**Kick-off: under-ride lifting transport robot, 3000 kg**

Our customer installs transport systems in factories that build heavy machines. It needs a battery robot that drives under a loaded rack, lifts it and carries it to the next station. It will take 150 a year, and its own fitters will look after them on site.

**Load and racks**
- Payload is 3000 kg, with its centre within 50 mm of the robot's middle and up to 500 mm above the lifting face. That face is flat, at least 1000 x 700 mm.
- Rack undersides are 370 mm above the floor and the legs stand 1000 mm apart. Leave 10 mm overhead when entering. Raise the rack's feet at least 30 mm, within 10 s, up to 20 times an hour.
- The load stays up if power fails.

**Robot**
- At most 1400 x 920 mm over everything, and 700 kg empty. At least 25 mm free underneath on a flat floor.
- Loaded, it does 35 m/min lengthwise, moves sideways without turning the rack, and turns on the spot. The robot itself stays within a 1.5 m circle.
- It takes 6 % ramps lengthwise, including the change of slope at their foot.
- It stops within ±10 mm at a station.

**Site**
- Indoors, 5 to 40 °C, dry concrete. Magnetic tape crosses the floor at right angles, with printed codes at the stations.
- The power system is 48 V, with 3 kW for traction. Docks have two contacts, 56 mm apart on the centreline, 154 mm above the floor.
- Safety of people follows ISO 3691-4.
- A robot with a flat battery must be revived or towed from where it stands, with its lifting face at any height.

Please come back with a layout, the load cases and a verdict on each point above.

# The design

## What 3000 kg asks of the floor

I allow 600 kg for the robot, so 3600 kg or 35.3 kN rolls. A 6 % ramp takes 2.1 kN, and 2 % rolling resistance adds 0.7 kN: 2.8 kN of pull. The lift raises the load and about 158 kg of plate and fittings: 31 kN.

The hardest case is a sideways stop with the plate up, because the robot is narrow and the load's centre is then 912 mm high.

| Question | Chosen | Alternative | Why it loses |
|---|---|---|---|
| Travel | two steered drive wheels, on the centreline | two fixed wheels, side by side | cannot go sideways |
| | | four mecanum wheels | four drives, and 8.8 kN on the small rollers of each wheel |
| Grip | rockers, loaded by the payload | sprung drive wheels | at a friction of 0.4 they must press with 7 kN; the empty robot weighs 5.9 kN and would be lifted off its castors |
| Lift | four screw jacks | scissor above the drive units | about 60 mm of height is left there; 700 mm arms lie at 5° and need 31 / tan 5° = 350 kN |
| | | hydraulic cylinders | need valves to stay level and to hold without power |

## Where the rocker pivots

Each end has a rocker with one drive wheel inboard and two castors outboard. The drive axis is 310 mm from the middle, the pivot 410 and the castor swivels 474. The levers are therefore 100 and 64 mm, and sideways the castors take 61 % of the pivot load.

They need it, since they alone resist roll. A sideways stop at 1.1 m/s² with the load at both limits asks 3.0 (load) + 1.5 (offset) + 0.2 (robot) = 4.7 kN m. About 3400 kg rests on the pivots, so the castors hold 33.4 kN x 0.61 x 0.245 m = 5.0 kN m. With the pivot halfway they would hold 4.1 and lift.

The pivot is only 56 mm above the floor. A wheel pulling 2 kN then shifts 2 x 56 / 164 = 0.7 kN along its rocker; at 200 mm it would shift 2.4 kN. A 20 mm dowel in a 35.8 mm hole limits the swing to ±4°, more than the ramp's 3.4°.

Each 25 mm pin carries 8.3 kN at rest and about 11 in that sideways stop, 8 mm from its support: 57 MPa. The rocker beam is 15 x 88 mm at its middle and sees 2.2 kN m, or 114 MPa without help from the bridge plate. S355 yields at 355; fatigue of the welds is still to be worked out.

## Driving and steering under load

- **Drive:** 4.8 N m x 45 x 0.93 = 200 N m, or 2.0 kN at a 200 mm wheel. Two wheels give 4.0 kN against 2.8. At 64 rpm the robot does 40 m/min. The two 1.5 kW servos use the 3 kW allowed.
- **Grip:** castors trail by 25 mm, so the leading drive wheel gets 39/139 of its end's load and the following one 89/189, together 12.5 kN. With the torque shared by wheel load, the ramp needs a friction of 0.22.
- **Wheel load:** an estimated 9.6 kN in a start, against 12 kN for the hub and 1200 kg for the tyre.
- **Steering:** 1.27 N m x 30 x 7 x 0.87 gives about 230 N m, rated at 220. Scrubbing the tyre on the spot needs roughly 0.6 x 9.6 kN x 20 mm = 115 N m. At the 400 N m peak the gearbox carries 59 of its 60 N m, so the amplifier must limit it.
- **Castors:** each has four narrow wheels that turn separately, so they scrub little when swung round.

## A level lift that holds itself

On each side one braked servo turns two jacks through a reducer and line shaft. It gives 2.39 x 6 x 0.95 = 13.6 N m. At 1 mm a turn and 25 % efficiency that lifts 21 kN. With the load 50 mm off centre one side needs 31 x (0.5 + 50/540) = 18.4 kN. If the plate rocks on two diagonal jacks, 750 mm apart, one takes up to 31 x (0.5 + 50/750) = 17.6 of its 20 kN at rest. Stops with the plate up add to this, a sum not yet done.

The low efficiency is affordable: 31 kN x 0.06 m / 0.25 is 7.4 kJ a lift.

The sides have no cross shaft; their absolute encoders are compared. Four rods in bushed sleeves take the side loads.

The plate is 18 mm thick and weighs 125 kg. Each extra millimetre adds 7 kg, so tubes stiffen it from below. If a rack bears only on the plate's ends, 14.7 kN acts 277 mm beyond the lift heads: 98 MPa, ignoring the tubes.

## Making 150 a year

Castings would need patterns for each large shape. Flat plate, welded and then machined at its seats, suits this number.

| Pieces | Material | Process and what it asks |
|---|---|---|
| Chassis plates, rockers, turntables | S355, 10 to 20 mm | laser, weld, then mill; corners cut 8 mm to pass seams |
| Skirts | S235, 5 mm | laser, roll |
| Lift plate; tubes | S355; S235 | laser; saw; weld, press flat |
| Ring gears, pinions | 42CrMo4 | turn, hob, harden; free run-out for the hob |
| Pivot pins | 42CrMo4 | turn, harden, grind |
| Line shafts; guide sleeves | C45; S355 | turn |
| Guide rods | hardened shaft steel | grind, tap |
| Shells, side panels, ducts | DC01, 2 mm | laser, bend or roll, powder coat |
| Equipment trays | aluminium 5052-H32 | laser, tap |
| Tape sensor covers, bumper blocks, charging frame | aluminium 6061-T6 | mill |

The shelves under the jacks are faced after welding. Jack and sleeve seats are cut in that same set-up, which holds each pair at 92 ±0.1 mm.

Servos, gearboxes, slewing rings, wheels, castors, jacks, couplings, battery, scanners and controls are bought.

## Cables past two moving joints

Six leads rise through each turntable and lie coiled through 510° in the slewing ring's 160 mm bore, winding and unwinding with the steering. Most cables along the robot lie in a steel duct on each side, walled off from the lift and rockers.

## Assembly, and a robot that has died

Chassis first, then guide sleeves, rockers with their drive units, castors, jacks, battery, trays and cables. The lift plate follows, then shells and side panels. The wheel goes onto its drive unit last, so it also comes off with the steering in place.

The side panels come off at any plate height. Behind them are the main fuses, the plate's screws and a hand-charger socket that needs no live controls. A pendant with its own 24 V releases the wheel brakes for towing.

## Verdicts

| Target | Verdict |
|---|---|
| 3000 kg, 50 mm off centre, 500 mm up | missed: the lift sets down loads over 45 mm off centre, so that threshold must rise; stability not yet shown: sideways, 1.1 m/s² asks 4.7 of 5.0 kN m, and the lean of tyres and frame must be added |
| Lifting face | met, 1150 x 770 mm, pressed flat within 1.5 mm |
| Entry, lift, time | met: 18 mm overhead, 85 mm beside each leg, feet up 42 mm, 7.5 s |
| 20 lifts an hour | jacks run 8 % of the time; heating to be tested |
| Holds without power | met: self-locking jacks (25 % efficient; above 50 % they could run back) and motor brakes |
| Size | met: 1280 mm over the end bumpers; 830 mm wide |
| Mass | 600 kg estimated; to be weighed |
| Free underneath | met: chassis 32 mm, castor forks 29 mm |
| Speed; ramp | met: 40 m/min; 4.0 kN against 2.8; at the foot, rockers swing 4° against 3.4° |
| Sideways travel | at half speed; the start under full load to be tested; heels in an unpowered stop with a part load |
| Turn on the spot | circle met, 1430 mm; under full load to be tested |
| ±10 mm; 5 to 40 °C | to be tested |
| Tape and codes | a tape sensor on each side and a floor camera; reading to be tested |
| 48 V, 3 kW, dock contacts | met: 2 x 1.5 kW; pads 56 mm apart, 154 mm up |
| ISO 3691-4 | missed: the scanners look about 300 mm up, over the 200 mm test body lying on the floor, and must sit lower; the rest to be assessed |
| Flat battery | met by the hand-charger socket; there is no towing eye |

Trade-offs, of which the first three stay open:
- Spinning under full load may use 99 % of the grip at a friction of 0.5, by estimate. It wants a clean floor, and other castors if the wheels slip in the test.
- Nothing equalises left and right. On a twisted floor one castor may briefly carry 1090 of its 1200 kg; the customer must tell us how flat the floor is.
- There is no hand crank, so a failed lift motor leaves the plate where it is. One must be added, unless the customer can free the rack otherwise.
- The battery comes out only upward, with the plate hoisted off.

Three weak spots set the loading stations, the brakes and the bumpers. The first is open, and parts of the second and third are still missed:
- The robot does not measure load height. Beyond the limits the chassis heels about 2.4°, onto the dowels. Each loading station therefore needs a light barrier 1370 mm above the floor, which is not in the model yet and needs the customer's agreement, and a rack that breaks it is not fetched, unless a key switch there releases it for a tall load whose centre is known to be low enough. An evenly filled rack below the barrier has its centre within 500 mm of the lifting face. A top-heavy one can still pass, and the key can be misused, so a sign there gives the limit. That does not close the hazard: we must ask whether such racks occur.
- If power fails while it moves sideways, the spring brakes stop it. Brakes of 5 N m would do so at 1.5 m/s², and with the load at both limits the chassis would heel by an estimated 0.4° and settle. The drive motors have brakes of 2.5 to 3.3 N m. The strongest give 2 x 3.3 x 45 / 0.93 / 0.1 m = 3.2 kN, with rolling resistance 3.9 kN or 1.1 m/s²; the weakest hold 2.25 kN against 2.1 on the ramp. An unpowered stop downhill takes about 0.8 m, where 5 N m would need 0.2.
- With only 500 kg on the plate the same brakes can give 3.1 m/s². That asks 2.2 kN m of castors that then hold 1.3, so the chassis heels. This is missed: the brakes have to come on more gently, and a trial before release must show that the castors then stay down. The model has no remedy for it.
- The stop buttons stand 39 mm out of the shells and the knobs 25 mm. With bumpers flat on the skirt, a flat wall would meet the buttons 24 mm before the rubber. The end bumpers therefore stand on 40 mm blocks, 16 mm ahead of the buttons, and have only 13 mm of rubber to give. The charging plate stands on a 40 mm frame, so that it still meets the docks' contacts. At the rear a flat wall therefore meets its pads after 7 mm. A stop from 40 m/min takes 0.2 m, so the rubber must be deeper or the speed lower where scanners don't protect. On the sides the sensor covers' screws stand 0.2 mm beyond the rubber; those bumpers must move out too.

design.py (build123d, millimetres) builds the pieces and their assembly, and ends with product, the parts list, where each made piece names the folder of its shop programs. Its other words: bodies: what moves as one, the first standing still; joins: how the copies of a body hold; joints: a tree, each at 0 in the pose drawn; stops: copies that meet at the end of a range; couples: gears, screws, belts and cables; rolls: how it runs on the floor; cables: drawn only; order: each copy with the way it comes from, and how far; show: about six seconds of the product at work; along: threaded on before the wire is fixed; carries: the load of its use; yearly: how many are made in a year; spec: the ratings, loads, sizes and flows of such a product; drives: what moves each axis; tools: tool points with their payload. Part 1 of 4:

FILE: design.py
"""Under-ride lifting carrier for 3000 kg: two steered drive wheels and four castors on two rockers, and a plate on four screw jacks.

The rear half is the front half turned by 180 degrees. Pieces of the frame keep the robot's centre as their origin in plan.
"""

import math

from build123d import *


# ---------------------------------------------------------------- outside
BODY_L, BODY_W, BODY_R = 1170, 800, 110
SKIN, SKIN_R = 2, 2  # sheet of the shells and panels, and its inner bend radius
SHELL_Z, SHOULDER_Z, TIER_Z = 66, 284, 327
TIER_L, TIER_W, TIER_R = 1030, 650, 30
TIER_CUT = (105, 110)  # its corners are cut off for the scanners' view
HATCH_X, TAIL_Z = 185, 110  # the shells' opening behind each side panel
LEDGE, TAB_R = 8, 12  # the shoulder's rim inside the tier
PANEL_X, PANEL_EAR_X, PANEL_EAR_Z, PANEL_EAR_R = 233, 243, 257, 10
WING_X, WING_Z, WING_R = 452, 110, 16
LIP_X, LIP_W = 150, 14
PANEL_SCREWS = [(227, 91), (418, 88)]  # along the wall and up, mirrored; these go into the skirt
TOP_SCREWS_Z = 312
PANEL_NUTS, TIER_NUTS, LID_NUTS = [(225, 223)], [(200, TOP_SCREWS_Z)], [(0, TOP_SCREWS_Z)]
SHELL_PLAY, SHELL_HOLE, PANEL_HOLE = 1, 7, 5.5  # beside the skirt, taken up by shims, and round the M4 screws, for what rolling and welding leave
POCKET_L, POCKET_H, POCKET_Z = 200, 76, 222
POCKET_DEEP, POCKET_FLANGE, POCKET_STUDS = 20, 20, (160, 100)
VENT_L, VENT_W, VENT_PITCH, VENTS = 140, 4, 8, 5  # the fan's slots in the back of the recess
COVER_T, COVER_EDGE = 12, [(146, 40), (146, 70), (115, 104)]
COVER_SCREWS = [(50, 82), (114, 88), (128, 73)]
COVER_SLOT, COVER_SLOT_Z = (50, 10), 60
COVER_POCKET_L, COVER_POCKET_TOP, COVER_POCKET_DEEP, COVER_POCKET_R = 176, 69, 8.5, 7
BUMPER_Z, BUMPER_H, BUMPER_T, BUMPER_END = 52, 26, 17, 148
BUMPER_OUT, BUMPER_BLOCK_Y = 40, (168, 284)  # the end bumpers stand this far off the skirt, to trip before a wall meets the stop buttons
CHARGING_SCREWS = (120, 24)
DISPLAY_AT, DISPLAY, DISPLAY_WINDOW, DISPLAY_SCREWS = (0, 154), (130, 74), (110, 58), (120, 64)
PORT_AT, PORT, PORT_WINDOW, PORT_SCREWS = (-245, 150), (76, 32), (55, 23), 66
STOP_AT, KNOB_AT, BUTTON_HOLE = (255, 142), (-158, 96), 22.3  # 22 mm panel holes, IEC 60947-5-1
BEZEL_T = 4
SCANNER_AT, SCANNER_D, SCANNER_TOP = (511, 313), 46, 318
PLATE_L, PLATE_W, PLATE_T, PLATE_R = 1150, 770, 18, 40
LOWERED, STROKE, RAISED = 352, 60, 40  # the plate's face when down, its stroke, and how far up it stands
OVERRUN = 3  # past each end of the stroke, before a jack's collar lands
EYE_Y, EYE_THREAD = 270, 20  # M10 threads for swivel eye bolts, in the plate's two ends

# ---------------------------------------------------------------- chassis
BASE_Z, HEAVY, THICK, WEB_T = 32, 15, 20, 10
SNIPE = 8  # a plate's corner is cut off this far where it passes a fillet weld
FACING, SEAT = 3, 1  # milled off after welding: a whole face, and a round seat
BASE_TOP = BASE_Z + HEAVY
SKIRT_T, SKIRT_R, SKIRT_TOP = 5, 112, 110
SKIRT_X, SKIRT_Y = BODY_L / 2 - SKIN, BODY_W / 2 - SKIN - SHELL_PLAY
FLOOR_X, FLOOR_Y = SKIRT_X - SKIRT_T, SKIRT_Y - SKIRT_T
KNOB_NOTCH, KNOB_NOTCH_Z = 44, 72
DRIVE_WELL, CASTOR_WELL, WELL_X, CAMERA_HOLE = 458, 192, 500, 80  # the wells of an end are one opening as far as WELL_X
INNER_WEB_Y, OUTER_WEB_Y, WEB_X = 236, 336, 362
BASE_X = WEB_X + HEAVY
CROSS_X, CROSS_H, CROSS_HOLE, CROSS_HOLE_Y = 66, 58, 24, 76
SHELF_Z, SHELF_Y = 125, (226, 352)
BULKHEAD_Y, BULKHEAD_RELIEF = (INNER_WEB_Y + WEB_T + OUTER_WEB_Y) / 2, 4  # its shoulders end this far under the shelf, clear of the taps
TAB, TAB_PLAY, TAB_SEAT = (36, 6), 0.5, 5  # a bulkhead's tab, its play in the shelf's slot, and the shelf's bearing on each side of it
SHELF_TOP = SHELF_Z + HEAVY
RAIL_T, RAIL_H, RAIL_END = 4, 20, 164
RAIL_SCREWS = {"side": (180, 462), "end": (180, 275)}
BUMPER_LEAD, LEAD_HOLE, LEAD_SLEEVE = 155, 8, 7
# the tape sensors stand 32 mm over the floor on aluminium, with the steel round them cut away
TAPE, TAPE_SCREWS, TAPE_LEAD = (160, 24, 10), 140, (30, 6)
TAPE_Z = BASE_Z + TAPE[1] / 2
TAPE_WINDOW, TAPE_NOTCH, MOUNT, MOUNT_SCREWS = (196, 38), (244, 20), (232, 38, 6), (107, 56)
BRACKET_X, BRACKET_T, BRACKET_Z, BRACKET_SCREWS = (412, 466), 6, 237, (422, 456)  # it lies on a pivot lug
SCANNER_BASE, SCANNER_SCREWS = (50, 38), 36
DECK_Z, DECK_POSTS = 294, [(200, 306), (370, 306), (495, 150)]
LID, LID_GAP, LID_POST_Y, LID_TAB = (250, 620, 14), 2, 150, (30, 9)  # over the battery, between the two decks

# ---------------------------------------------------------------- rockers and castors
# The pivots lie low, so that braking and pulling hardly tip a rocker, and nearer the castors, which alone resist roll and so get three fifths of the weight.
# The rest is the drive wheels' grip, with which they swing the loaded castors round when the robot crabs, spins or reverses.
# A load of 3000 kg stands with its centre within 50 mm of the middle and 500 mm over the plate; slopes are taken lengthwise.
DRIVE_X, CASTOR_X, CASTOR_Y = 310, 474, 270
PIVOT_X, PIVOT_Z, ROCK = 410, 56, 4
PIN_D, PIN_L, PIN_HEAD, PIN_RELIEF, PIN_THREAD = 25, 30, (30, 4), (24.4, 1), 10
LEAD_IN = 0.4  # chamfer of a bore's mouth
FIT, PRESS, PIN_PRESS = 0.04, 0.03, 0.05  # clearance of a pin or spigot in its H7 bore; interference of a dowel, and of a pivot pin
BUSH_OD, BUSH_L, BUSH_WALL, BUSH_FLANGE = 28, 10, 1.5, 35
SHIM_T, END_PLAY = 1, 0.4  # DIN 988 rings, picked to take up what welding leaves
LUG_Y, LUG_W, LUG_NECK, LUG_R, LUG_THREAD = FLOOR_Y - HEAVY, 71, (116, 140), 5, 12  # over the skirt it widens round the limit dowel
CHEEK_Y = LUG_Y - END_PLAY / 2 - SHIM_T - BUSH_WALL - HEAVY  # its inner face
LIMIT_AT, LIMIT_D, LIMIT_L = (28, 110), 20, 32  # the dowel that limits the swing, from the pivot
LIMIT_HOLE = LIMIT_D + round(2 * math.hypot(*LIMIT_AT) * math.radians(ROCK), 1)
CHEEK_EYE, CHEEK_EDGE = 22, [(26, 28), (100, 60), (100, 94), (72, 138), (-22, 138)]  # from the pivot; clear of the castor's sweep
BRIDGE_Z, BRIDGE_BORE, BRIDGE_PLAY, BRIDGE_SEAT, HOIST_HOLES = 250, 170, 0.2, 286, (20, 180)
BRIDGE_TOP = BRIDGE_Z + THICK
PAD_X, PAD_CUT, GUSSET_X, GUSSET_TOP = 392, 20, 403, 240  # a castor pad's inboard edge, whose corner clears the drive motor
RIB_Y, RIB_X, RIB_TOE = 224, 332, 10  # a rib's inner face, its tip under the bridge, and the height of its ends
BRIDGE_EDGE = [(-152, 60), (-62, 214), (4, 222), (16, 247), (148, 247)]  # from the steering axis, mirrored; a jack lifts out past it
BEAM_X = DRIVE_X + BRIDGE_EDGE[-1][0]
BEAM_TOP, BEAM_DIP = BRIDGE_TOP + 8, (286, 228)  # it stands over the bridge for a second fillet, and dips under the scanner
BEAM_ARCH, BEAM_FOOT, BEAM_END, BEAM_R = (150, 190), 210, 186, 60  # the arch clears the drive motor's sweep
CASTOR_H, CASTOR_PLATE, CASTOR_BOLTS = 125, (100, 150, 10), (72, 126)
PAD_TOP = CASTOR_H + HEAVY
# Each castor has four narrow wheels that turn apart from one another, so that they roll round the swivel and scrub little.
CASTOR_D, CASTOR_CORE, CASTOR_W, CASTOR_GAP, TRAIL = 100, 76, 25, 8, 25
CASTOR_SPLIT, CASTOR_DISH, CASTOR_PIN, CASTOR_COLLAR = 1, 3, 20, 28  # between two wheels of a side; a core's recess; the axle and its spacers
CASTOR_WHEELS_Y = [side * ((CASTOR_GAP + CASTOR_W) / 2 + n * (CASTOR_W + CASTOR_SPLIT)) for side in (1, -1) for n in range(2)]

# ---------------------------------------------------------------- drive units
WHEEL_D, WHEEL_W, RIM_D, HUB_D, RIM_PCD, HUB_PCD = 200, 70, 172, 120, 142, 112
HUB_FACE, HUB_SEAT, HUB_RATIO = 39, 144, 45  # from the wheel's middle to its seat on the bracket
CARRIER_W, CARRIER_TOP_W, CARRIER_DROP, CARRIER_TOOLING = 130, 200, 68, (70, 76)
TABLE_Z, TABLE_R, TABLE_BORE = 205, 140, 160
TABLE_TOP = TABLE_Z + HEAVY
NOSE_W, NOSE_L = 84, 202  # it carries the steering gearbox behind the wheel, meets the stops and trips the home switch
SLEW_D, SLEW_BALLS, SLEW_H, SLEW_STEP, SLEW_PCD_IN, SLEW_PCD_OUT = 260, 208, 22, 3, 180, 240
MODULE, RING_TEETH, PINION_TEETH, BACKLASH = 2, 140, 20, 0.1
PINION_X = -MODULE * (RING_TEETH + PINION_TEETH) / 2
RING_W, RING_WEB, RING_SPIGOT = 26, 6, 4
PINION_Z, PINION_W, PINION_HUB, PINION_KEY_L = 224, 20, (30, 11), 25
STEER, STEER_RATIO, STEER_BOX, STEER_PILOT = 95, 30, (62, 75), 40
HARD_STOP_ANGLE, HARD_STOP_R, HARD_STOP = STEER + 2, 156, (26, 44)
HOME_R, HOME_ANGLE, HOME_SCREWS = 194, 100, 18
# Six leads rise in a row behind the wheel bracket, and lie coiled in the slewing ring's bore between two clamps.
RISE_Y, RISE_PITCH, CABLE_SLOT = 68, 11, (68, 18)
RISES = [(n - 2.5) * RISE_PITCH for n in range(6)]
COIL_R, COIL_START, COIL_END = 53, 210, 720  # its middle radius, and the angles at which it leaves the turntable and the bore
LEAD_D = (6, 8, 7, 7, 7, 7)  # steering encoder, steering power, drive encoder with the brake's pair, and the drive's three phases
CLAMP_WAYS = [(x, z) for z in (5, 13) for x in (9, 0, -9)]
CLAMP_Y, CLAMP, CLAMP_SCREWS, CLAMP_THREAD = 145, (50, 12, 18), 38, 10
# servos: flange, length, flange thickness, pilot, bolt circle, screw, shaft, shaft length, key
DRIVE_SERVO = (110, 152, 12, 85, 130, 8, 19, 35, 6)
LIFT_SERVO = (80, 150, 9, 70, 90, 6, 19, 35, 6)
STEER_SERVO = (60, 95, 7, 50, 70, 5, 14, 30, 5)

# ---------------------------------------------------------------- lift
JACK_X, JACK_Y, JACK_BOLTS = 260, 270, [(x, y) for x in (-39, 39) for y in (-32, 70)]
JACK_TUBE, JACK_HALF, JACK_STUB, SPINDLE_D, SPINDLE_PITCH, WORM_RATIO = 46, 50, 80, 30, 6, 6
WORM_OFF, WORM_UP = 40, 41
JACK_PILOT = (48, 8)  # the jack's centring spigot
SPINDLE_FLANGE, SPINDLE_PCD = (76, 10), 56
SHAFT_D, KEY_W, KEY_L, KEY_DEEP, KEYWAY_TOP, KEY_BACK = 16, 5, 20, 3, 10.3, 12  # DIN 6885 A, 5 x 5; its middle from a shaft's end
COUPLING_D, COUPLING_HUB, COUPLING_GAP, COUPLING_JAW = 32, 22, 14, 50  # a jaw's width in degrees
SHAFT_HALF = JACK_X - JACK_STUB - COUPLING_GAP
REDUCER_X, REDUCER_L, REDUCER_RISE, REDUCER_RATIO = 30, 55, 60, 6
REDUCER_BOLTS = [(-50, 12), (-50, 43), (-28, 66), (28, 66)]  # across and along the line shaft
KEYS_X = [side * (SHAFT_HALF - KEY_BACK) for side in (-1, 1)] + [REDUCER_X + REDUCER_L / 2]
GUIDE_X, ROD_D, ROD_L, ROD_THREAD, ROD_PLAY = 168, 30, 262, 24, 0.08
SLEEVE_D, SLEEVE_H, SLEEVE_BORE, SLEEVE_FLANGE, SLEEVE_SPIGOT, SLEEVE_PCD = 44, 100, 34, (76, 12), (40, 5), 60
GUIDE_BUSH_L = 30
HEAD_L, HEAD_W, HEAD_SEAT = 168, 76, 4
# the cleats stand behind the side panels, so that the plate can be unscrewed when it is down and the power is gone
CLEAT, CLEAT_OFF, CLEAT_SCREWS, CLEAT_DROP, CLEAT_THREAD = (34, 20, 8), -44, 16, 12, 12
CLEAT_HOLE, CLEAT_SHIM_T = 7, 1.5  # the shims are picked to suit the welded plate
HEAD_X, HEAD_SPAN = (JACK_X + GUIDE_X) / 2, JACK_X - GUIDE_X
HEAD_Z = LOWERED - PLATE_T - THICK
TUBE_W, TUBE_H, TUBE_WALL, TUBE_R, TUBE_Y, TUBE_L = 60, 30, 4, 6, 190, 960
# Final limits: on each side a flag hangs from one lift head, and its end trips two switches, which are set in slots to 1 mm past the stroke.
FLAG_AT, FLAG_D, FLAG_L, FLAG_THREAD, TRIP = (-140, 250), 12, 138, 16, 1
END_SWITCHES_Z = (HEAD_Z - FLAG_L - TRIP, HEAD_Z - FLAG_L + STROKE + TRIP)
END_SWITCH_D, END_SWITCH_L, END_SWITCH_GAP, END_SWITCH_SET = 8, 40, 1, 5  # it can be shifted this far each way
SWITCH_PLATE, SWITCH_PLATE_SCREWS = (40, 126, 4), 22

# ---------------------------------------------------------------- electrics
BATTERY, BATTERY_PLAY, TRAY_Z, MAT_T = (150, 438, 167), 1, 110, 1.5
TRAY_T, TRAY_R, TRAY_LIP, TRAY_FLANGE, TRAY_BOLT = 3, 3, 22, 249, (20, 238)
STRAP_X, STRAP_W, STRAP_Z = 52, 40, SHOULDER_Z - SKIN
FOAM_Y, FOAM_L, FOAM_R, FOAM_T = 188, 50, 4, 5  # the straps squeeze their pads by 30%
# A fixed duct on each side carries the cables along the robot, behind a wall that keeps them from the lift and the rockers.
DUCT_X, DUCT_Y, DUCT_Z, DUCT_WALL, DUCT_LIP = 490, (352, 394), 254, 25, 16
DUCT_WAIST, DUCT_SCREWS = (106, 378), (384, 397)  # it narrows behind the vent pocket
DUCT_WINDOW, DUCT_WINDOWS, GROMMET = (86, 22), (164, 328), (1.5, 3)  # a grommet's wall, and how far its lips reach over the sheet
TIE_SLOT, TIE_Y, TIE_PITCH, TIES_X = (8, 3), 364, 9, (0, 80, 245, 460)
CAMERA, CAMERA_FLANGE, CAMERA_SCREWS = (50, 40), 5, 38
SIDE_TRAY_X, SIDE_TRAY_Z, SIDE_TRAY_T, SIDE_TRAY_BOLTS = 358, (60, 212), 6, (-240, -150, 150, 240)
FAN, FAN_SCREWS, FAN_NOTCH = (60, 15), 50, (45, 185)
AMP_Z, AMP_H, AMP_T, BIG_AMP_W, AMP_W = 136, 120, 32, 100, 76
BIG_AMP_U, STEER_AMP_U, FUSE_U, SOCKET_U, LIFT_AMP_U, AUX_U = -296, -196, -124, 124, 196, 296  # along the side tray, seen from outside
BLOCK_Z, BLOCK, FUSE = 105, (176, 44, 32), (36, 80, 32)
EAR, EAR_T, EAR_Z = 6, 4, (118, 176)  # a unit's screw lies this far outside its case; on a side tray, above the skirt
END_TRAY_X, END_TRAY, END_TRAY_Z = 533, (86, 472, 6), 195
END_TRAY_TOP = END_TRAY_Z + END_TRAY[2]
POST_AT, POST_D, POST_THREAD = (545, 105), 20, 14
CONTROLLER_Y, CONTROLLER, SAFETY_Y, SAFETY = -160, (80, 124, 30), -8, (80, 124, 30)
BOARD_Y, BOARD, BOARD_R, BOARD_SCREWS, BOARD_LIFT = 154, (76, 150, 1.6), 3, (66, 140), 6
BOARD_SOCKETS = [(x, y) for x in (-27, 27) for y in range(-50, 51, 25)]
POWER_X, STUD_PITCH, BAR_SPAN, BAR_W, BAR_T = 548, 30, 58, 20, 3
CONTACTOR, MAIN_Y, CHARGER_Y, SPEAKER_Y, SPEAKER = (50, 60, 44), -102, 86, 184, (64, 64, 32)
CONTACTORS_Y = [MAIN_Y, MAIN_Y - STUD_PITCH - BAR_SPAN, CHARGER_Y]

# ---------------------------------------------------------------- ISO metric screws
PITCH = {3: 0.5, 4: 0.7, 5: 0.8, 6: 1.0, 8: 1.25, 10: 1.5, 12: 1.75}
CLEAR = {3: 3.4, 4: 4.5, 5: 5.5, 6: 6.6, 8: 9, 10: 11, 12: 13.5}
CAP_HEAD = {4: 7, 5: 8.5, 6: 10, 8: 13, 10: 16}
BUTTON_HEAD = {3: 5.7, 4: 7.6, 5: 9.5, 6: 10.5}
HEX_KEY = {3: 2, 4: 2.5, 5: 3, 6: 4, 8: 5, 10: 6, 12: 8}
SUNK_HEAD = 2.24  # ISO 10642, times the thread
CLINCH_HOLE, STANDOFF_HOLE = {3: 4.2, 4: 5.4}, {3: 4.2, 4: 7.1}
SPRING_WASHER = (14.8, 3, 2)  # DIN 127 B M8: outside, width of its section, thickness

X, Y, Z = Vector(1, 0, 0), Vector(0, 1, 0), Vector(0, 0, 1)
CUT = Mode.SUBTRACT
ON_END = (Align.CENTER, Align.CENTER, Align.MIN)


# ================================================================ patterns and features
def frame(origin, z=Z, x=X):
    return Location(Plane(origin, x_dir=x, z_dir=z))


def wall(angle, reach):
    """A frame on an upright face: x along it, y up from the floor, z outward."""
    return Rot(0, 0, angle) * frame((reach, 0, 0), X, Y)


FRONT, LEFT, RIGHT = wall(0, BODY_L / 2), wall(90, BODY_W / 2), wall(-90, BODY_W / 2)
SKIRT_FRONT, SKIRT_LEFT, SKIRT_RIGHT = wall(0, SKIRT_X), wall(90, SKIRT_Y), wall(-90, SKIRT_Y)
TIER_SIDES = [wall(angle, TIER_W / 2) for angle in (90, -90)]
FLIP = Rot(180, 0, 0)


def polar(r, angle):
    return r * math.cos(math.radians(angle)), r * math.sin(math.radians(angle))


def circle_of(d, count, first=0):
    return [polar(d / 2, first + k * 360 / count) for k in range(count)]


def corners(a, b, at=(0, 0)):
    return [(at[0] + x * a / 2, at[1] + y * b / 2) for x in (-1, 1) for y in (-1, 1)]


def moved_by(points, at):
    return [(at[0] + x, at[1] + y) for x, y in points]


def both_x(points):
    return [*points, *[(-x, y) for x, y in reversed(points)]]


def both_y(points):
    return [*points, *[(x, -y) for x, y in reversed(points)]]


def disc(d, z0, z1, at=(0, 0), mode=Mode.ADD):
    with Locations((*at, z0)):
        Cylinder(d / 2, z1 - z0, align=ON_END, mode=mode)


def block(xs, ys, zs, mode=Mode.ADD):
    with Locations((sum(xs) / 2, sum(ys) / 2, sum(zs) / 2)):
        Box(abs(xs[1] - xs[0]), abs(ys[1] - ys[0]), abs(zs[1] - zs[0]), mode=mode)


def holes(d, points, z0=-30, z1=30):
    with Locations(*[(x, y, z0) for x, y in points]):
        Cylinder(d / 2, z1 - z0, align=ON_END, mode=CUT)


def sunk_holes(m, points, top=0):
    """Clearance holes, countersunk for ISO 10642."""
    with Locations(*[(x, y, top) for x, y in points]):
        CounterSinkHole(CLEAR[m] / 2, m * SUNK_HEAD / 2, depth=25, counter_sink_angle=90)


def counterbores(m, points, top):
    """Clearance holes that hide the head of an ISO 4762 screw."""
    holes(CLEAR[m], points, top - 50, top)
    holes(CAP_HEAD[m] + 1, points, top - m - 1, top)


def lead_ins(d, points, *tops, under=True):
    """Chamfers at the mouths of bores, on the face z = 0 and on the upper faces given."""
    mouths = [Location()] * under + [Pos(0, 0, top) * Rot(180, 0, 0) for top in tops]
    with Locations(*[Pos(x, y) * mouth for x, y in points for mouth in mouths]):
        Cone(d / 2 + LEAD_IN, d / 2, LEAD_IN, align=ON_END, mode=CUT)


def core_depth(m, depth):
    return depth + 3 * PITCH[m]


def blind_threads(m, depth, points, top=0):
    core = round(m - PITCH[m], 1)
    holes(m, points, top - depth, top)
    holes(core, points, top - core_depth(m, depth), top)
    with Locations(*[(x, y, top - core_depth(m, depth)) for x, y in points]):
        Cone(core / 2, 0, 0.3 * core, rotation=(180, 0, 0), align=ON_END, mode=CUT)


def turned(*points):
    """Half a section through the z axis, as (radius, z)."""
    with BuildSketch(Plane.XZ) as section:
        Polygon(*points, align=None)
    return section.sketch


def bent(plane, points, t, r):
    """The section of a strip that is folded square at each of the points on its middle line."""
    with BuildSketch(plane) as section:
        with BuildLine():
            FilletPolyline(*points, radius=r + t / 2)
            offset(amount=t / 2, side=Side.BOTH, kind=Kind.INTERSECTION)
        make_face()
        for end, before in ((points[0], points[1]), (points[-1], points[-2])):
            way = Vector(end) - Vector(before)
            with Locations(Pos(*end) * Rot(0, 0, math.degrees(math.atan2(way.Y, way.X)))):
                Rectangle(t, 1.1 * t, align=(Align.MIN, Align.CENTER), mode=CUT)
    return section.sketch


def band(half_l, half_w, r, t, x0, y0=-BODY_W):
    """A wall of thickness t round the front of a rounded rectangle, beyond x0 and y0."""
    with BuildSketch() as plan:
        RectangleRounded(2 * half_l, 2 * half_w, r)
        RectangleRounded(2 * (half_l - t), 2 * (half_w - t), r - t, mode=CUT)
        with Locations((x0, y0)):
            Rectangle(BODY_L, 2 * BODY_W, align=Align.MIN, mode=Mode.INTERSECT)
    return plan.sketch


def tier_plan(inset):
    with BuildSketch() as plan:
        Polygon(*both_y(both_x([(TIER_L / 2, TIER_W / 2 - TIER_CUT[1]), (TIER_L / 2 - TIER_CUT[0], TIER_W / 2)])), align=None)
        fillet(plan.vertices(), TIER_R)
        if inset:
            offset(amount=-inset)
    return plan.sketch


def involute(teeth):
    """The outline of a hobbed spur gear of 20 degrees, with a tooth on +x."""
    pressure, pitch_r = math.radians(20), MODULE * teeth / 2
    base, root, tip = pitch_r * math.cos(pressure), pitch_r - 1.25 * MODULE, pitch_r + MODULE
    roll = lambda r: math.tan(a := math.acos(min(base / r, 1))) - a
    half = lambda r: math.degrees((math.pi * MODULE / 2 - BACKLASH) / (2 * pitch_r) + roll(pitch_r) - roll(r))
    start = root + 0.3 * MODULE
    flank = [start + (tip - start) * k / 4 for k in range(5)]
    foot = half(start) + math.degrees(0.17 * MODULE / root)
    with BuildLine() as tooth:
        Line(polar(root, -foot), polar(start, -half(start)))
        Spline(*[polar(r, -half(r)) for r in flank])
        RadiusArc(polar(tip, -half(tip)), polar(tip, half(tip)), -tip)
        Spline(*[polar(r, half(r)) for r in reversed(flank)])
        Line(polar(start, half(start)), polar(root, foot))
        RadiusArc(polar(root, foot), polar(root, 360 / teeth - foot), -root)
    return Face(Wire([edge.rotate(Axis.Z, k * 360 / teeth) for k in range(teeth) for edge in tooth.edges()]))


def keyway(d, w, z0, z1, mode=CUT, over=0.3):
    """A hub's keyway on +y; with Mode.ADD, the key that a bought shaft carries."""
    block((-w / 2, w / 2), (0, d / 2 + 0.4 * w + (over if mode == CUT else 0)), (z0, z1), mode)


# hole patterns that two pieces share
COVER_HOLES = both_x(COVER_SCREWS)
TAPE_HOLES, MOUNT_HOLES = both_x([(TAPE_SCREWS / 2, TAPE_Z)]), both_x([MOUNT_SCREWS])
SIDE_RAIL_HOLES, END_RAIL_HOLES = (both_x([(u, BUMPER_Z) for u in RAIL_SCREWS[face]]) for face in ("side", "end"))
BRACKET_HOLES, DUCT_HOLES = ([(x, LUG_Y + HEAVY / 2) for x in screws] for screws in (BRACKET_SCREWS, DUCT_SCREWS))
WINDOW_SPOTS = both_x([(x, sum(DUCT_Y) / 2) for x in DUCT_WINDOWS])
SWITCH_PLATE_HOLES = both_x([(SWITCH_PLATE_SCREWS / 2, HEAVY / 2)])
FLAG_HOLE = (-FLAG_AT[0] - HEAD_X, JACK_Y - FLAG_AT[1])
JACK_SEATS, SLEEVE_SEATS = (both_x([(x, JACK_Y)]) for x in (JACK_X, GUIDE_X))
DISPLAY_HOLES = corners(*DISPLAY_SCREWS, DISPLAY_AT)
PORT_HOLES = moved_by(both_x([(PORT_SCREWS / 2, 0)]), PORT_AT)
POCKET_HOLES = corners(*POCKET_STUDS, (0, POCKET_Z))
POST_HOLES = both_y([POST_AT])
JACK_HOLES = both_x(moved_by(JACK_BOLTS, (JACK_X, JACK_Y)))
SLEEVE_HOLES = circle_of(SLEEVE_PCD, 4, 45)
SHELF_SLEEVE_HOLES = both_x(moved_by(SLEEVE_HOLES, (GUIDE_X, JACK_Y)))
REDUCER_HOLES = [(REDUCER_X + along, JACK_Y + WORM_OFF + across) for across, along in REDUCER_BOLTS]
TRAY_HOLES, STRAP_HOLES = both_x([TRAY_BOLT]), both_x([(STRAP_X, TRAY_BOLT[1])])
LID_HOLES = corners(2 * STRAP_X, 2 * LID_POST_Y)
SIDE_TRAY_HOLES = [(u, SHELF_Z + HEAVY / 2) for u in SIDE_TRAY_BOLTS]
SLEW_OUTER_HOLES, SLEW_INNER_HOLES, SLEW_DOWELS = circle_of(SLEW_PCD_OUT, 8, 22.5), circle_of(SLEW_PCD_IN, 6), circle_of(SLEW_PCD_IN, 2, 150)
HOME_HOLES = moved_by(circle_of(HOME_SCREWS, 2, HOME_ANGLE + 90), polar(HOME_R, HOME_ANGLE))
BRIDGE_THREADS = both_y([HOIST_HOLES])  # for the hoist's eye bolts
CLAMP_HOLES = both_x([(CLAMP_SCREWS / 2, CLAMP[1] / 2)])
BRIDGE_CLAMP, TABLE_CLAMP = Pos(COIL_R, CLAMP_Y), Rot(0, 0, COIL_START) * Pos(COIL_R, -CLAMP[1])
BRIDGE_CLAMP_HOLES, TABLE_CLAMP_HOLES = ([tuple((clamp * Pos(x, y)).position)[:2] for x, y in CLAMP_HOLES] for clamp in (BRIDGE_CLAMP, TABLE_CLAMP))
HUB_HOLES = circle_of(HUB_PCD, 4, 18) + circle_of(HUB_PCD, 4, -18)
RIM_HOLES = circle_of(RIM_PCD, 8)
DRIVE_SERVO_HOLES, LIFT_SERVO_HOLES, STEER_SERVO_HOLES = (circle_of(servo[4], 4, 45) for servo in (DRIVE_SERVO, LIFT_SERVO, STEER_SERVO))
GEARBOX_HOLES, EYE_HOLES = moved_by(STEER_SERVO_HOLES, (PINION_X, 0)), both_x([(EYE_Y, PLATE_T / 2)])
SPINDLE_HOLES = circle_of(SPINDLE_PCD, 4, 45)
CLEAT_HOLES = both_x([(CLEAT_SCREWS / 2, -CLEAT_DROP)])
SCANNER_HOLES, CAMERA_HOLES = corners(SCANNER_SCREWS, SCANNER_SCREWS), corners(CAMERA_SCREWS, CAMERA_SCREWS)
FAN_HOLES = corners(FAN_SCREWS, FAN_SCREWS)
BLOCK_EARS = both_x([(BLOCK[0] / 2 + EAR, EAR_Z[0] - BLOCK_Z)])
FUSE_EARS = both_x([(FUSE[0] / 2 + EAR, FUSE[1] / 4)])
BOARD_HOLES = corners(*BOARD_SCREWS)


def ears(length, at=(0, 0)):
    return moved_by(both_y([(0, length / 2 + EAR)]), at)


def side_ears(width, at=(0, 0)):
    return moved_by([(side * (width / 2 + EAR), z - AMP_Z) for side, z in zip((-1, 1), EAR_Z)], at)


SIDE_UNIT_HOLES = (side_ears(BIG_AMP_W, (BIG_AMP_U, AMP_Z)) + [p for u in (STEER_AMP_U, LIFT_AMP_U, AUX_U) for p in side_ears(AMP_W, (u, AMP_Z))]
                   + moved_by(BLOCK_EARS, (0, BLOCK_Z)) + moved_by(FUSE_EARS, (FUSE_U, AMP_Z)))
SOCKET_HOLES = moved_by(FUSE_EARS, (SOCKET_U, AMP_Z))
CONTROL_UNIT_HOLES = ears(CONTROLLER[1], (END_TRAY_X, CONTROLLER_Y)) + ears(SAFETY[1], (END_TRAY_X, SAFETY_Y))
POWER_UNIT_HOLES = [p for y in CONTACTORS_Y for p in ears(CONTACTOR[1], (POWER_X, y))] + ears(SPEAKER[1], (END_TRAY_X, SPEAKER_Y))


# ================================================================ chassis: one MIG weldment with 6 mm fillets
def make_base_plate():
    with BuildPart() as plate:
        with BuildSketch():
            Rectangle(2 * BASE_X, 2 * FLOOR_Y)
            with GridLocations(2 * DRIVE_X, 0, 2, 1):
                Circle(DRIVE_WELL / 2, mode=CUT)
            with GridLocations(0, 2 * FLOOR_Y, 1, 2):
                RectangleRounded(TAPE_NOTCH[0], 2 * TAPE_NOTCH[1], 5, mode=CUT)
            Circle(CAMERA_HOLE / 2, mode=CUT)
        extrude(amount=HEAVY)
    return plate.part


def make_end_plate():
    """The floor beyond the pivot lugs, round the castors' wells."""
    with BuildPart() as plate:
        with BuildSketch():
            RectangleRounded(2 * FLOOR_X, 2 * FLOOR_Y, SKIRT_R - SKIRT_T)
            with Locations((BASE_X + LUG_W, 0)):
                Rectangle(BODY_L, BODY_W, align=(Align.MIN, Align.CENTER), mode=Mode.INTERSECT)
            Rectangle(2 * WELL_X, 2 * CASTOR_Y, mode=CUT)
            with Locations((DRIVE_X, 0)):
                Circle(DRIVE_WELL / 2, mode=CUT)
            with Locations(*both_y([(CASTOR_X, CASTOR_Y)])):
                Circle(CASTOR_WELL / 2, mode=CUT)
            with Locations((FLOOR_X, 0)):
                RectangleRounded(2 * TAPE_NOTCH[1], TAPE_NOTCH[0], 5, mode=CUT)
        extrude(amount=HEAVY)
        with Locations(FLIP):
            sunk_holes(6, POST_HOLES)
    return plate.part


def make_skirt():
    with BuildPart() as skirt:
        extrude(band(SKIRT_X, SKIRT_Y, SKIRT_R, SKIRT_T, 0).moved(Pos(0, 0, BASE_Z)), amount=SKIRT_TOP - BASE_Z, dir=Z)
        with Locations(SKIRT_FRONT, SKIRT_LEFT, SKIRT_RIGHT):
            holes(4, COVER_HOLES)
            sunk_holes(4, MOUNT_HOLES)
            block((-TAPE_WINDOW[0] / 2, TAPE_WINDOW[0] / 2), (BASE_Z, BASE_Z + TAPE_WINDOW[1]), (-SKIRT_T, 0), CUT)
        with Locations(SKIRT_LEFT, SKIRT_RIGHT):
            holes(4, both_x(PANEL_SCREWS) + SIDE_RAIL_HOLES)
            holes(LEAD_HOLE, both_x([(BUMPER_LEAD, BUMPER_Z)]))
            holes(PIN_HEAD[0] + 2, both_x([(PIVOT_X, PIVOT_Z)]))
        with Locations(SKIRT_FRONT):
            holes(5, END_RAIL_HOLES)
            block((KNOB_AT[0] - KNOB_NOTCH / 2, KNOB_AT[0] + KNOB_NOTCH / 2), (KNOB_NOTCH_Z, SKIRT_TOP), (-SKIRT_T, 0), CUT)
    return skirt.part


WEB_H = SHELF_Z - BASE_TOP


def web(length, height=WEB_H, t=WEB_T, d=0, points=()):
    with BuildPart() as plate:
        with BuildSketch():
            Rectangle(length, height, align=(Align.CENTER, Align.MIN))
        extrude(amount=t)
        if points:
            holes(d, points)
    return plate.part


def make_inner_web():
    return web(2 * WEB_X)


def make_outer_web():
    return web(2 * WEB_X)


def make_bulkhead():
    """Carries a cross member's moment through the box under the shelf. It is welded to the base plate and both webs
    while the box is open; its tab is plug-welded from above, in the shelf's slot, before the shelf is faced."""
    half, tab, low = OUTER_WEB_Y - BULKHEAD_Y, TAB[0] / 2, WEB_H - BULKHEAD_RELIEF
    with BuildPart() as bulkhead:
        with BuildSketch():
            Polygon(*both_x([(half - SNIPE, 0), (half, SNIPE), (half, low), (tab + TAB_SEAT + BULKHEAD_RELIEF, low), (tab + TAB_SEAT, WEB_H),
                             (tab, WEB_H), (tab, WEB_H + TAB[1])]), align=None)
        extrude(amount=THICK)
    return bulkhead.part


def make_outrigger():
    """Closes the end of that box, and reaches on to the pivot lug."""
    return web(FLOOR_Y - INNER_WEB_Y, t=HEAVY)


def make_cross_member():
    return web(2 * INNER_WEB_Y, CROSS_H, THICK, CROSS_HOLE, both_x([(CROSS_HOLE_Y, CROSS_H / 2)]))


SHELF_EDGE, SHELF_EDGE_THREAD = wall(90, SHELF_Y[1]), 12
SWITCH_EDGE = Pos(FLAG_AT[0], 0) * wall(-90, -SHELF_Y[0])


def make_shelf():
    """Its top is faced after welding: jacks, reducer and guide sleeves stand on one plane. The H7 seats of the jacks' and
    sleeves' spigots are milled in the same set-up, which holds each pair to 92 +-0.1, within the 0.15 of play that a lift head leaves."""
    with BuildPart() as shelf:
        block((-BASE_X, BASE_X), SHELF_Y, (0, HEAVY))
        fillet(shelf.edges().filter_by(Axis.Z), 3)
        with Locations(*both_x([(CROSS_X, BULKHEAD_Y)])):
            Box(THICK + TAB_PLAY, TAB[0] + TAB_PLAY, HEAVY, align=ON_END, mode=CUT)
        for d, seats in ((JACK_PILOT[0], JACK_SEATS), (SLEEVE_SPIGOT[0], SLEEVE_SEATS)):
            holes(d, seats)
            lead_ins(d, seats, HEAVY, under=False)
        holes(10, JACK_HOLES)
        holes(8, REDUCER_HOLES)
        holes(6, SHELF_SLEEVE_HOLES + TRAY_HOLES + STRAP_HOLES)
        with Locations(SHELF_EDGE):
            blind_threads(6, SHELF_EDGE_THREAD, [(u, HEAVY / 2) for u in SIDE_TRAY_BOLTS])
        with Locations(SWITCH_EDGE):
            blind_threads(5, SHELF_EDGE_THREAD, SWITCH_PLATE_HOLES)
    return shelf.part


# thread, the step that it enters, and its places on that step
LUG_THREADS = [(m, frame((-PIVOT_X, z - PIVOT_Z, HEAVY / 2), Y), [(x, 0) for x in screws]) for m, z, screws in ((6, BRACKET_Z, BRACKET_SCREWS), (4, DUCT_Z, DUCT_SCREWS))]


def make_pivot_lug():
    """Welded to the outrigger and the base plate behind it, the skirt beside it and the end plate ahead of it.
    Its two upper steps carry the cable duct and, at two corners, a scanner."""
    foot, step, head = BASE_X + LUG_W, DUCT_SCREWS[1] + DUCT_SCREWS[0] - BASE_X, BRACKET_X[1]
    with BuildPart() as lug:
        with BuildSketch() as side:
            Polygon(*moved_by([(BASE_X, BASE_Z), (foot, BASE_Z), (foot, LUG_NECK[0]), (head, LUG_NECK[1]), (head, BRACKET_Z), (step, BRACKET_Z), (step, DUCT_Z), (BASE_X, DUCT_Z)],
                              (-PIVOT_X, -PIVOT_Z)), align=None)
            fillet(side.vertices().filter_by(lambda v: v.X > step - PIVOT_X - 1 and 0 < v.Y < DUCT_Z - PIVOT_Z - 1), LUG_R)
        extrude(amount=HEAVY)
        for m, face, points in LUG_THREADS:
            with Locations(face):
                blind_threads(m, LUG_THREAD, points)
        holes(PIN_D, [(0, 0)])
        lead_ins(PIN_D, [(0, 0)], HEAVY)
        holes(LIMIT_HOLE, [LIMIT_AT])
    return lug.part


# ================================================================ rockers: welded, then bored and faced
# All seams have 6 mm fillets on both sides, but for the gussets, which go in last with 10 mm fillets from inboard.
def make_rocker_bridge():
    with BuildPart() as bridge:
        with BuildSketch() as plan:
            Polygon(*both_y(BRIDGE_EDGE), align=None)
            fillet(plan.vertices().filter_by(lambda v: 0 < v.X < RIB_X - DRIVE_X), 12)
            fillet(plan.vertices().filter_by(lambda v: v.X <= BRIDGE_EDGE[1][0]), 40)
        extrude(amount=THICK)
        holes(BRIDGE_SEAT, [(0, 0)], 0, SEAT)
        holes(BRIDGE_BORE, [(0, 0)])
        with Locations((0, 0, SEAT)):
            lead_ins(BRIDGE_BORE, [(0, 0)], THICK - SEAT)
        counterbores(8, SLEW_OUTER_HOLES, THICK)
        counterbores(4, HOME_HOLES, THICK)
        holes(10, BRIDGE_THREADS)
        blind_threads(4, CLAMP_THREAD, BRIDGE_CLAMP_HOLES, THICK)
    return bridge.part


def make_rocker_beam():
    """An arch from cheek to cheek, on the castor pads, that carries the bridge."""
    with BuildPart() as beam:
        with BuildSketch() as face:
            Polygon(*both_x([(BRIDGE_EDGE[-1][1], BEAM_TOP), BEAM_DIP, (CHEEK_Y, BEAM_END), (CHEEK_Y, PAD_TOP), (BEAM_FOOT, PAD_TOP), BEAM_ARCH]), align=None)
            fillet(face.vertices().filter_by(lambda v: abs(v.X) < BEAM_FOOT - 1), BEAM_R)
        extrude(amount=HEAVY, dir=Z)
    return beam.part


def make_rocker_rib():
    """A knee under each edge of the bridge, which takes the drive wheel's moment straight down to the castor pad."""
    with BuildPart() as rib:
        with BuildSketch():
            Polygon((RIB_X, BRIDGE_Z), (RIB_X, BRIDGE_Z - RIB_TOE), (PAD_X, PAD_TOP + RIB_TOE), (PAD_X, PAD_TOP), (BEAM_X - SNIPE, PAD_TOP), (BEAM_X, PAD_TOP + SNIPE),
                    (BEAM_X, BRIDGE_Z - SNIPE), (BEAM_X - SNIPE, BRIDGE_Z), align=None)
        extrude(amount=HEAVY, dir=Z)
    return rib.part


def make_rocker_gusset():
    """From a rib to its cheek, beside the beam: with the castor pad these make a box, which takes the pivot's torque."""
    rib = RIB_Y + HEAVY
    with BuildPart() as gusset:
        with BuildSketch():
            Polygon((rib, GUSSET_TOP), (rib, PAD_TOP + SNIPE), (rib + SNIPE, PAD_TOP), (CHEEK_Y - SNIPE, PAD_TOP), (CHEEK_Y, PAD_TOP + SNIPE), (CHEEK_Y, BEAM_END), align=None)
        extrude(amount=HEAVY, dir=Z)
    return gusset.part


def make_rocker_cheek():
    with BuildPart() as cheek:
        with BuildSketch() as side:
            Polygon((-CHEEK_EYE, 0), (CHEEK_EYE, 0), *CHEEK_EDGE, align=None)
            fillet(side.vertices().filter_by(lambda v: v.Y > 1), 10)
            Circle(CHEEK_EYE)
        extrude(amount=HEAVY)
        for d, spot in ((BUSH_OD, (0, 0)), (LIMIT_D - PRESS, LIMIT_AT)):
            holes(d, [spot])
            lead_ins(d, [spot], HEAVY)
    return cheek.part


def make_steering_stop():
    with BuildPart() as stop:
        block((0, HARD_STOP[0]), (-HARD_STOP[1], 0), (0, THICK))
        fillet(stop.edges().filter_by(Axis.Z).group_by(Axis.Y)[0], 3)
    return stop.part


def make_castor_pad():
    """About the castor's axis; its outer edge butts on the cheek."""
    x, y, inboard, outer = CASTOR_PLATE[0] / 2, CASTOR_PLATE[1] / 2, PAD_X - CASTOR_X, CHEEK_Y - CASTOR_Y
    with BuildPart() as pad:
        with BuildSketch() as plan:
            Polygon((-x, -y), (x, -y), (x, outer), (inboard, outer), (inboard, PAD_CUT - y), align=None)
            fillet(plan.vertices(), 8)
        extrude(amount=HEAVY)
        holes(10, corners(*CASTOR_BOLTS))
    return pad.part


def make_pivot_pin():
    """Pressed into the lug through a hole in the skirt; the bumper rail covers its head, which is tapped for a puller."""
    (head, t), (relief, width), seat, r = PIN_HEAD, PIN_RELIEF, (PIN_D + PIN_PRESS) / 2, (PIN_D - FIT) / 2
    with BuildPart() as pin:
        revolve(turned((0, t), (head / 2 - 0.5, t), (head / 2, t - 0.5), (head / 2, 0), (relief / 2, 0), (relief / 2, -width), (seat, -width),
                       (seat, 1 - HEAVY), (r, -HEAVY), (r, 1 - PIN_L), (r - 1, -PIN_L), (0, -PIN_L)), Axis.Z)
        blind_threads(8, PIN_THREAD, [(0, 0)], t)
    return pin.part


# ================================================================ steering
def make_turntable():
    """Its top is faced after welding. It closes the cables' room and the gears against the tyre."""
    with BuildPart() as table:
        with BuildSketch() as plan:
            with Locations((-NOSE_L / 2, 0)):
                RectangleRounded(NOSE_L, NOSE_W, 20)
            Circle(TABLE_R)
            fillet(plan.vertices().filter_by(lambda v: -TABLE_R < v.X < 0), 8)
            with Locations((0, RISE_Y)):
                SlotOverall(*CABLE_SLOT, mode=CUT)
        extrude(amount=HEAVY)
        holes(STEER_PILOT, [(PINION_X, 0)])
        lead_ins(STEER_PILOT, [(PINION_X, 0)])
        sunk_holes(5, GEARBOX_HOLES, HEAVY)
        holes(8, SLEW_INNER_HOLES)
        holes(6 - PRESS, SLEW_DOWELS)
        lead_ins(6 - PRESS, SLEW_DOWELS, HEAVY, under=False)
        blind_threads(4, CLAMP_THREAD, TABLE_CLAMP_HOLES, HEAVY)
    return table.part


def make_wheel_bracket():
    """The pilot and the hub's seat are cut after welding, square to the turntable."""
    with BuildPart() as bracket:
        with BuildSketch() as face:
            Polygon(*both_x([(CARRIER_W / 2, -CARRIER_DROP), (CARRIER_TOP_W / 2, TABLE_Z - WHEEL_D / 2)]), align=None)
            fillet(face.vertices().group_by(Axis.Y)[0], 12)
        extrude(amount=THICK)
        holes(HUB_SEAT, [(0, 0)], THICK - SEAT, THICK)
        holes(DRIVE_SERVO[3], [(0, 0)])  # pilot of the 110 servo flange and of the hub gearbox
        lead_ins(DRIVE_SERVO[3], [(0, 0)], THICK - SEAT)
        holes(8, DRIVE_SERVO_HOLES)
        holes(CLEAR[8], both_x([CARRIER_TOOLING]))  # for the mill's fixture
        with Locations(FLIP):
            counterbores(8, HUB_HOLES, 0)
    return bracket.part


RING_SEAT = RING_W - RING_WEB


def make_ring_gear():
    with BuildPart() as gear:
        extrude(involute(RING_TEETH), amount=RING_W, dir=Z)
        r, top = (BRIDGE_BORE - BRIDGE_PLAY) / 2, RING_W + RING_SPIGOT
        revolve(turned((0, RING_W), (r, RING_W), (r, top - 0.5), (r - 0.5, top), (0, top)), Axis.Z)
        r, bore = SLEW_D / 2, TABLE_BORE / 2
        revolve(turned((0, 0), (r + 1, 0), (r, 1), (r, RING_SEAT), (bore, RING_SEAT), (bore, top), (0, top)), Axis.Z, mode=CUT)
        holes(CLEAR[8], SLEW_OUTER_HOLES)
    return gear.part


def make_pinion():
    hub, drop = PINION_HUB
    with BuildPart() as pinion:
        extrude(involute(PINION_TEETH), amount=PINION_W, dir=Z)
        revolve(turned((0, 0), (hub / 2, 0), (hub / 2, 0.5 - drop), (hub / 2 - 0.5, -drop), (0, -drop)), Axis.Z)
        holes(SHAFT_D, [(0, 0)])
        with Locations((0, 0, -drop)):
            lead_ins(SHAFT_D, [(0, 0)], drop + PINION_W)
        keyway(SHAFT_D, KEY_W, -drop, PINION_W)
    return pinion.part


# ================================================================ lift
def make_line_shaft():
    with BuildPart() as shaft:
        disc(SHAFT_D - FIT, -SHAFT_HALF, SHAFT_HALF)
        chamfer(shaft.edges().filter_by(GeomType.CIRCLE), 0.5)
        with BuildSketch(Plane((0, SHAFT_D / 2 - KEY_DEEP, 0), x_dir=Z, z_dir=Y)):
            with Locations(*[(x, 0) for x in KEYS_X]):
                SlotOverall(KEY_L, KEY_W)
        extrude(amount=KEY_W, mode=CUT)
    return shaft.part


def make_guide_sleeve():
    (flange, t), deep, r, bore = SLEEVE_FLANGE, SLEEVE_SPIGOT[1], SLEEVE_D / 2, SLEEVE_BORE / 2
    spigot = SLEEVE_SPIGOT[0] - FIT
    with BuildPart() as sleeve:
        revolve(turned((bore, LEAD_IN - deep), (bore + LEAD_IN, -deep), (spigot / 2 - 0.5, -deep), (spigot / 2, 0.5 - deep), (spigot / 2, 0), (flange / 2, 0), (flange / 2, t), (r, t),
                       (r, SLEEVE_H - 1), (r - 1, SLEEVE_H), (bore + LEAD_IN, SLEEVE_H), (bore, SLEEVE_H - LEAD_IN)), Axis.Z)
        holes(CLEAR[6], SLEEVE_HOLES)
    return sleeve.part


def make_guide_rod():
    with BuildPart() as rod:
        disc(ROD_D - ROD_PLAY, -ROD_L, 0)
        chamfer(rod.edges().filter_by(GeomType.CIRCLE), 1)
        blind_threads(12, ROD_THREAD, [(0, 0)])
    return rod.part


HEAD_FLANKS = [Pos(CLEAT_OFF, 0, THICK) * wall(angle, HEAD_W / 2) for angle in (90, -90)]

def make_lift_head():
    with BuildPart() as head:
        with BuildSketch():
            RectangleRounded(HEAD_L, HEAD_W, 16)
        extrude(amount=THICK)
        holes(ROD_D, both_x([(HEAD_SPAN / 2, 0)]), 0, HEAD_SEAT)  # seats of the guide rod and of the spindle's pilot
        sunk_holes(12, [(-HEAD_SPAN / 2, 0)], THICK)
        sunk_holes(6, [FLAG_HOLE], THICK)
        sunk_holes(8, moved_by(SPINDLE_HOLES, (HEAD_SPAN / 2, 0)), THICK)
        lead_ins(ROD_D, both_x([(HEAD_SPAN / 2, 0)]))
        with Locations(*HEAD_FLANKS):
            blind_threads(6, CLEAT_THREAD, CLEAT_HOLES)
    return head.part


def make_switch_flag():
    with BuildPart() as flag:
        disc(FLAG_D, -FLAG_L, 0)
        chamfer(flag.edges().filter_by(GeomType.CIRCLE), 0.5)
        blind_threads(6, FLAG_THREAD, [(0, 0)])
    return flag.part


def make_switch_plate():  # stands on the shelf's inner edge, with a slot for each end switch
    width, height, t = SWITCH_PLATE
    with BuildPart() as plate:
        with BuildSketch():
            RectangleRounded(width, height, 4, align=(Align.CENTER, Align.MIN))
            with Locations(*[(0, z - SHELF_Z) for z in END_SWITCHES_Z]):
                SlotCenterToCenter(2 * END_SWITCH_SET, END_SWITCH_D + 0.4, rotation=90, mode=CUT)
        extrude(amount=t)
        holes(CLEAR[5], SWITCH_PLATE_HOLES)
    return plate.part


PLATE_ENDS = [wall(angle, PLATE_L / 2) for angle in (0, 180)]


def make_lift_plate():
    """Cut from levelled plate, and pressed flat within 1.5 mm once its tubes are welded on."""
    with BuildPart() as plate:
        with BuildSketch():
            RectangleRounded(PLATE_L, PLATE_W, PLATE_R)
        extrude(amount=PLATE_T)
        with Locations(*PLATE_ENDS):
            blind_threads(10, EYE_THREAD, EYE_HOLES)
    return plate.part


def cleat_outline(t):
    with BuildPart() as cleat:
        block((-CLEAT[0] / 2, CLEAT[0] / 2), (-CLEAT[1], 0), (0, t))
        fillet(cleat.edges().filter_by(Axis.Z).group_by(Axis.Y)[0], 5)
        holes(CLEAT_HOLE, CLEAT_HOLES)
    return cleat.part


def make_plate_cleat():  # locates the plate on a lift head and holds it down
    return cleat_outline(CLEAT[2])


def make_cleat_shim():
    return cleat_outline(CLEAT_SHIM_T)


CROSS_TUBE_L, VENT_HOLE = 2 * TUBE_Y - TUBE_W, 6


def tube(length, vented=False):
    with BuildPart() as piece:
        with BuildSketch(Plane.YZ):
            RectangleRounded(TUBE_W, TUBE_H, TUBE_R)
            RectangleRounded(TUBE_W - 2 * TUBE_WALL, TUBE_H - 2 * TUBE_WALL, TUBE_R - TUBE_WALL, mode=CUT)
        extrude(amount=length / 2, both=True)
        if vented:
            holes(VENT_HOLE, [(0, 0)], -TUBE_H, 0)
    return piece.part


def make_long_tube():
    return tube(TUBE_L)


def make_cross_tube():
    return tube(CROSS_TUBE_L, vented=True)


# ================================================================ shells, panels and covers
SHELL_GAP = 0.5  # from the middle to each shell's tail


def make_shell_wall():
    with BuildPart() as shell:
        extrude(band(BODY_L / 2, BODY_W / 2, BODY_R, SKIN, SHELL_GAP).moved(Pos(0, 0, SHELL_Z)), amount=SHOULDER_Z - SKIN - SHELL_Z, dir=Z)
        block((0, HATCH_X), (-BODY_W, BODY_W), (TAIL_Z, SHOULDER_Z), CUT)
        with Locations(FRONT, LEFT, RIGHT):
            holes(SHELL_HOLE, COVER_HOLES)
        with Locations(LEFT, RIGHT):
            holes(SHELL_HOLE, both_x(PANEL_SCREWS))
            holes(CLINCH_HOLE[4], both_x(PANEL_NUTS))
        with Locations(FRONT):
            holes(BUTTON_HOLE, [STOP_AT, KNOB_AT])
            holes(CLINCH_HOLE[3], DISPLAY_HOLES + PORT_HOLES)
            for at, window in ((DISPLAY_AT, DISPLAY_WINDOW), (PORT_AT, PORT_WINDOW)):
                with Locations(at):
                    Box(*window, 20, mode=CUT)
    return shell.part


def make_shell_shoulder():
    with BuildPart() as shoulder:
        with BuildSketch():
            RectangleRounded(BODY_L, BODY_W, BODY_R)
            add(tier_plan(SKIN + LEDGE), mode=CUT)
            with Locations(*both_y(DECK_POSTS)):
                Circle(TAB_R)
            for (x, y), turn in zip(both_y(DECK_POSTS), (90, 90, 0, 0, -90, -90)):
                with Locations(Pos(x, y) * Rot(0, 0, turn)):
                    Rectangle(2 * TAB_R, 2 * TAB_R, align=(Align.MIN, Align.CENTER))
            with Locations((HATCH_X, 0)):
                Rectangle(BODY_L, 2 * BODY_W, align=(Align.MIN, Align.CENTER), mode=Mode.INTERSECT)
        extrude(amount=SKIN)
        holes(SCANNER_D + 4, [SCANNER_AT])
        holes(STANDOFF_HOLE[4], both_y(DECK_POSTS))
    return shoulder.part


def make_shell_tier():
    with BuildPart() as tier:
        with BuildSketch(Plane.XY.offset(SHOULDER_Z)):
            add(tier_plan(0))
            add(tier_plan(SKIN), mode=CUT)
            with Locations((HATCH_X, 0)):
                Rectangle(BODY_L, BODY_W, align=(Align.MIN, Align.CENTER), mode=Mode.INTERSECT)
        extrude(amount=TIER_Z - SHOULDER_Z)
        with Locations(*TIER_SIDES):
            holes(CLINCH_HOLE[4], both_x(TIER_NUTS))
    return tier.part


def make_deck():  # rides on its shell; the slots let it slide out past the guide rods, the spindles and a flag
    with BuildPart() as deck:
        with BuildSketch():
            add(tier_plan(SKIN + 3))
            with Locations((LID[0] / 2 + LID_GAP, 0)):
                Rectangle(BODY_L, BODY_W, align=(Align.MIN, Align.CENTER), mode=Mode.INTERSECT)
            with GridLocations(0, 2 * JACK_Y, 1, 2):
                SlotCenterToCenter(2 * JACK_X, SPINDLE_D + 6, mode=CUT)
            with Locations((0, -FLAG_AT[1])):
                SlotCenterToCenter(2 * abs(FLAG_AT[0]), FLAG_D + 6, mode=CUT)
        extrude(amount=SKIN, dir=Z)
        fillet(deck.edges().filter_by(Axis.Z).group_by(Axis.X)[0], 4)
        holes(CLEAR[4], both_y(DECK_POSTS))
    return deck.part


def make_battery_lid():  # a tab at each end takes a side panel's middle screw
    (width, length, lip), (tab, over) = LID, LID_TAB
    screw_z, hanging, standing = TOP_SCREWS_Z - DECK_Z, (Align.CENTER, Align.MAX), (Align.CENTER, Align.MIN)
    with BuildPart() as lid:
        block((-width / 2, width / 2), (-length / 2, length / 2), (SKIN - lip, SKIN))
        fillet(lid.edges().filter_by(Axis.Y).group_by(Axis.Z)[-1], SKIN_R + SKIN)
        with BuildSketch(Plane.XZ):
            RectangleRounded(width - 2 * SKIN, 2 * lip, SKIN_R, align=hanging)
        extrude(amount=length, both=True, mode=CUT)
        with BuildSketch(Plane.YZ):
            RectangleRounded(TIER_W, TIER_W, SKIN_R + SKIN, align=standing)
            with Locations((0, SKIN)):
                RectangleRounded(TIER_W - 2 * SKIN, TIER_W, SKIN_R, align=standing, mode=CUT)
            Rectangle(TIER_W, screw_z + over, align=standing, mode=Mode.INTERSECT)
        extrude(amount=tab / 2, both=True)
        holes(CLEAR[4], LID_HOLES)
        with Locations(*TIER_SIDES):
            holes(CLINCH_HOLE[4], [(0, screw_z)])
    return lid.part


STEP = (BODY_W - TIER_W) / 2


def make_side_panel():
    """In the frame of the side wall. It steps over the shoulder and has a lip along its top."""
    mid, over, relief = SKIN / 2, SHOULDER_Z + SKIN_R + SKIN / 2, 3
    notch = [(x + 1, z) for x, z in COVER_EDGE[1:2]] + [(COVER_EDGE[2][0] + 1, COVER_EDGE[2][1] + 1)]
    with BuildPart() as panel:
        with BuildSketch() as face:
            Polygon(*both_x([(WING_X, SHELL_Z), (WING_X, WING_Z), (PANEL_X, WING_Z), (PANEL_X, PANEL_EAR_Z - 12), (PANEL_EAR_X, PANEL_EAR_Z), (PANEL_EAR_X, SHOULDER_Z)]), align=None)
            fillet(face.vertices().filter_by(lambda v: abs(v.Y - WING_Z) < 0.1 and abs(v.X) > WING_X - 1), WING_R)
            fillet(face.vertices().filter_by(lambda v: abs(v.Y - WING_Z) < 0.1 and abs(v.X) < PANEL_X + 1), 8)
            Polygon(*both_x([(notch[0][0], SHELL_Z), *notch]), align=None, mode=CUT)
            with Locations((0, POCKET_Z)):
                RectangleRounded(POCKET_L, POCKET_H, 2, mode=CUT)
        extrude(amount=SKIN)
        extrude(bent(Plane.YZ, [(SHOULDER_Z - 10, mid), (over, mid), (over, mid - STEP), (TIER_Z, mid - STEP)], SKIN, SKIN_R), amount=PANEL_EAR_X, both=True)
        fillet(panel.edges().filter_by(Axis.Z).group_by(Axis.Y)[-1], PANEL_EAR_R)
        block((-LIP_X - relief, LIP_X + relief), (TIER_Z - 8, TIER_Z), (-STEP, SKIN - STEP), CUT)
        extrude(bent(Plane.YZ, [(TIER_Z - 12, mid - STEP), (TIER_Z - mid, mid - STEP), (TIER_Z - mid, SKIN - STEP - LIP_W)], SKIN, SKIN_R), amount=LIP_X, both=True)
        holes(PANEL_HOLE, both_x(PANEL_SCREWS + PANEL_NUTS))
        holes(PANEL_HOLE, both_x(TIER_NUTS) + LID_NUTS, -STEP - 1, 0)
        holes(4, POCKET_HOLES)
    return panel.part
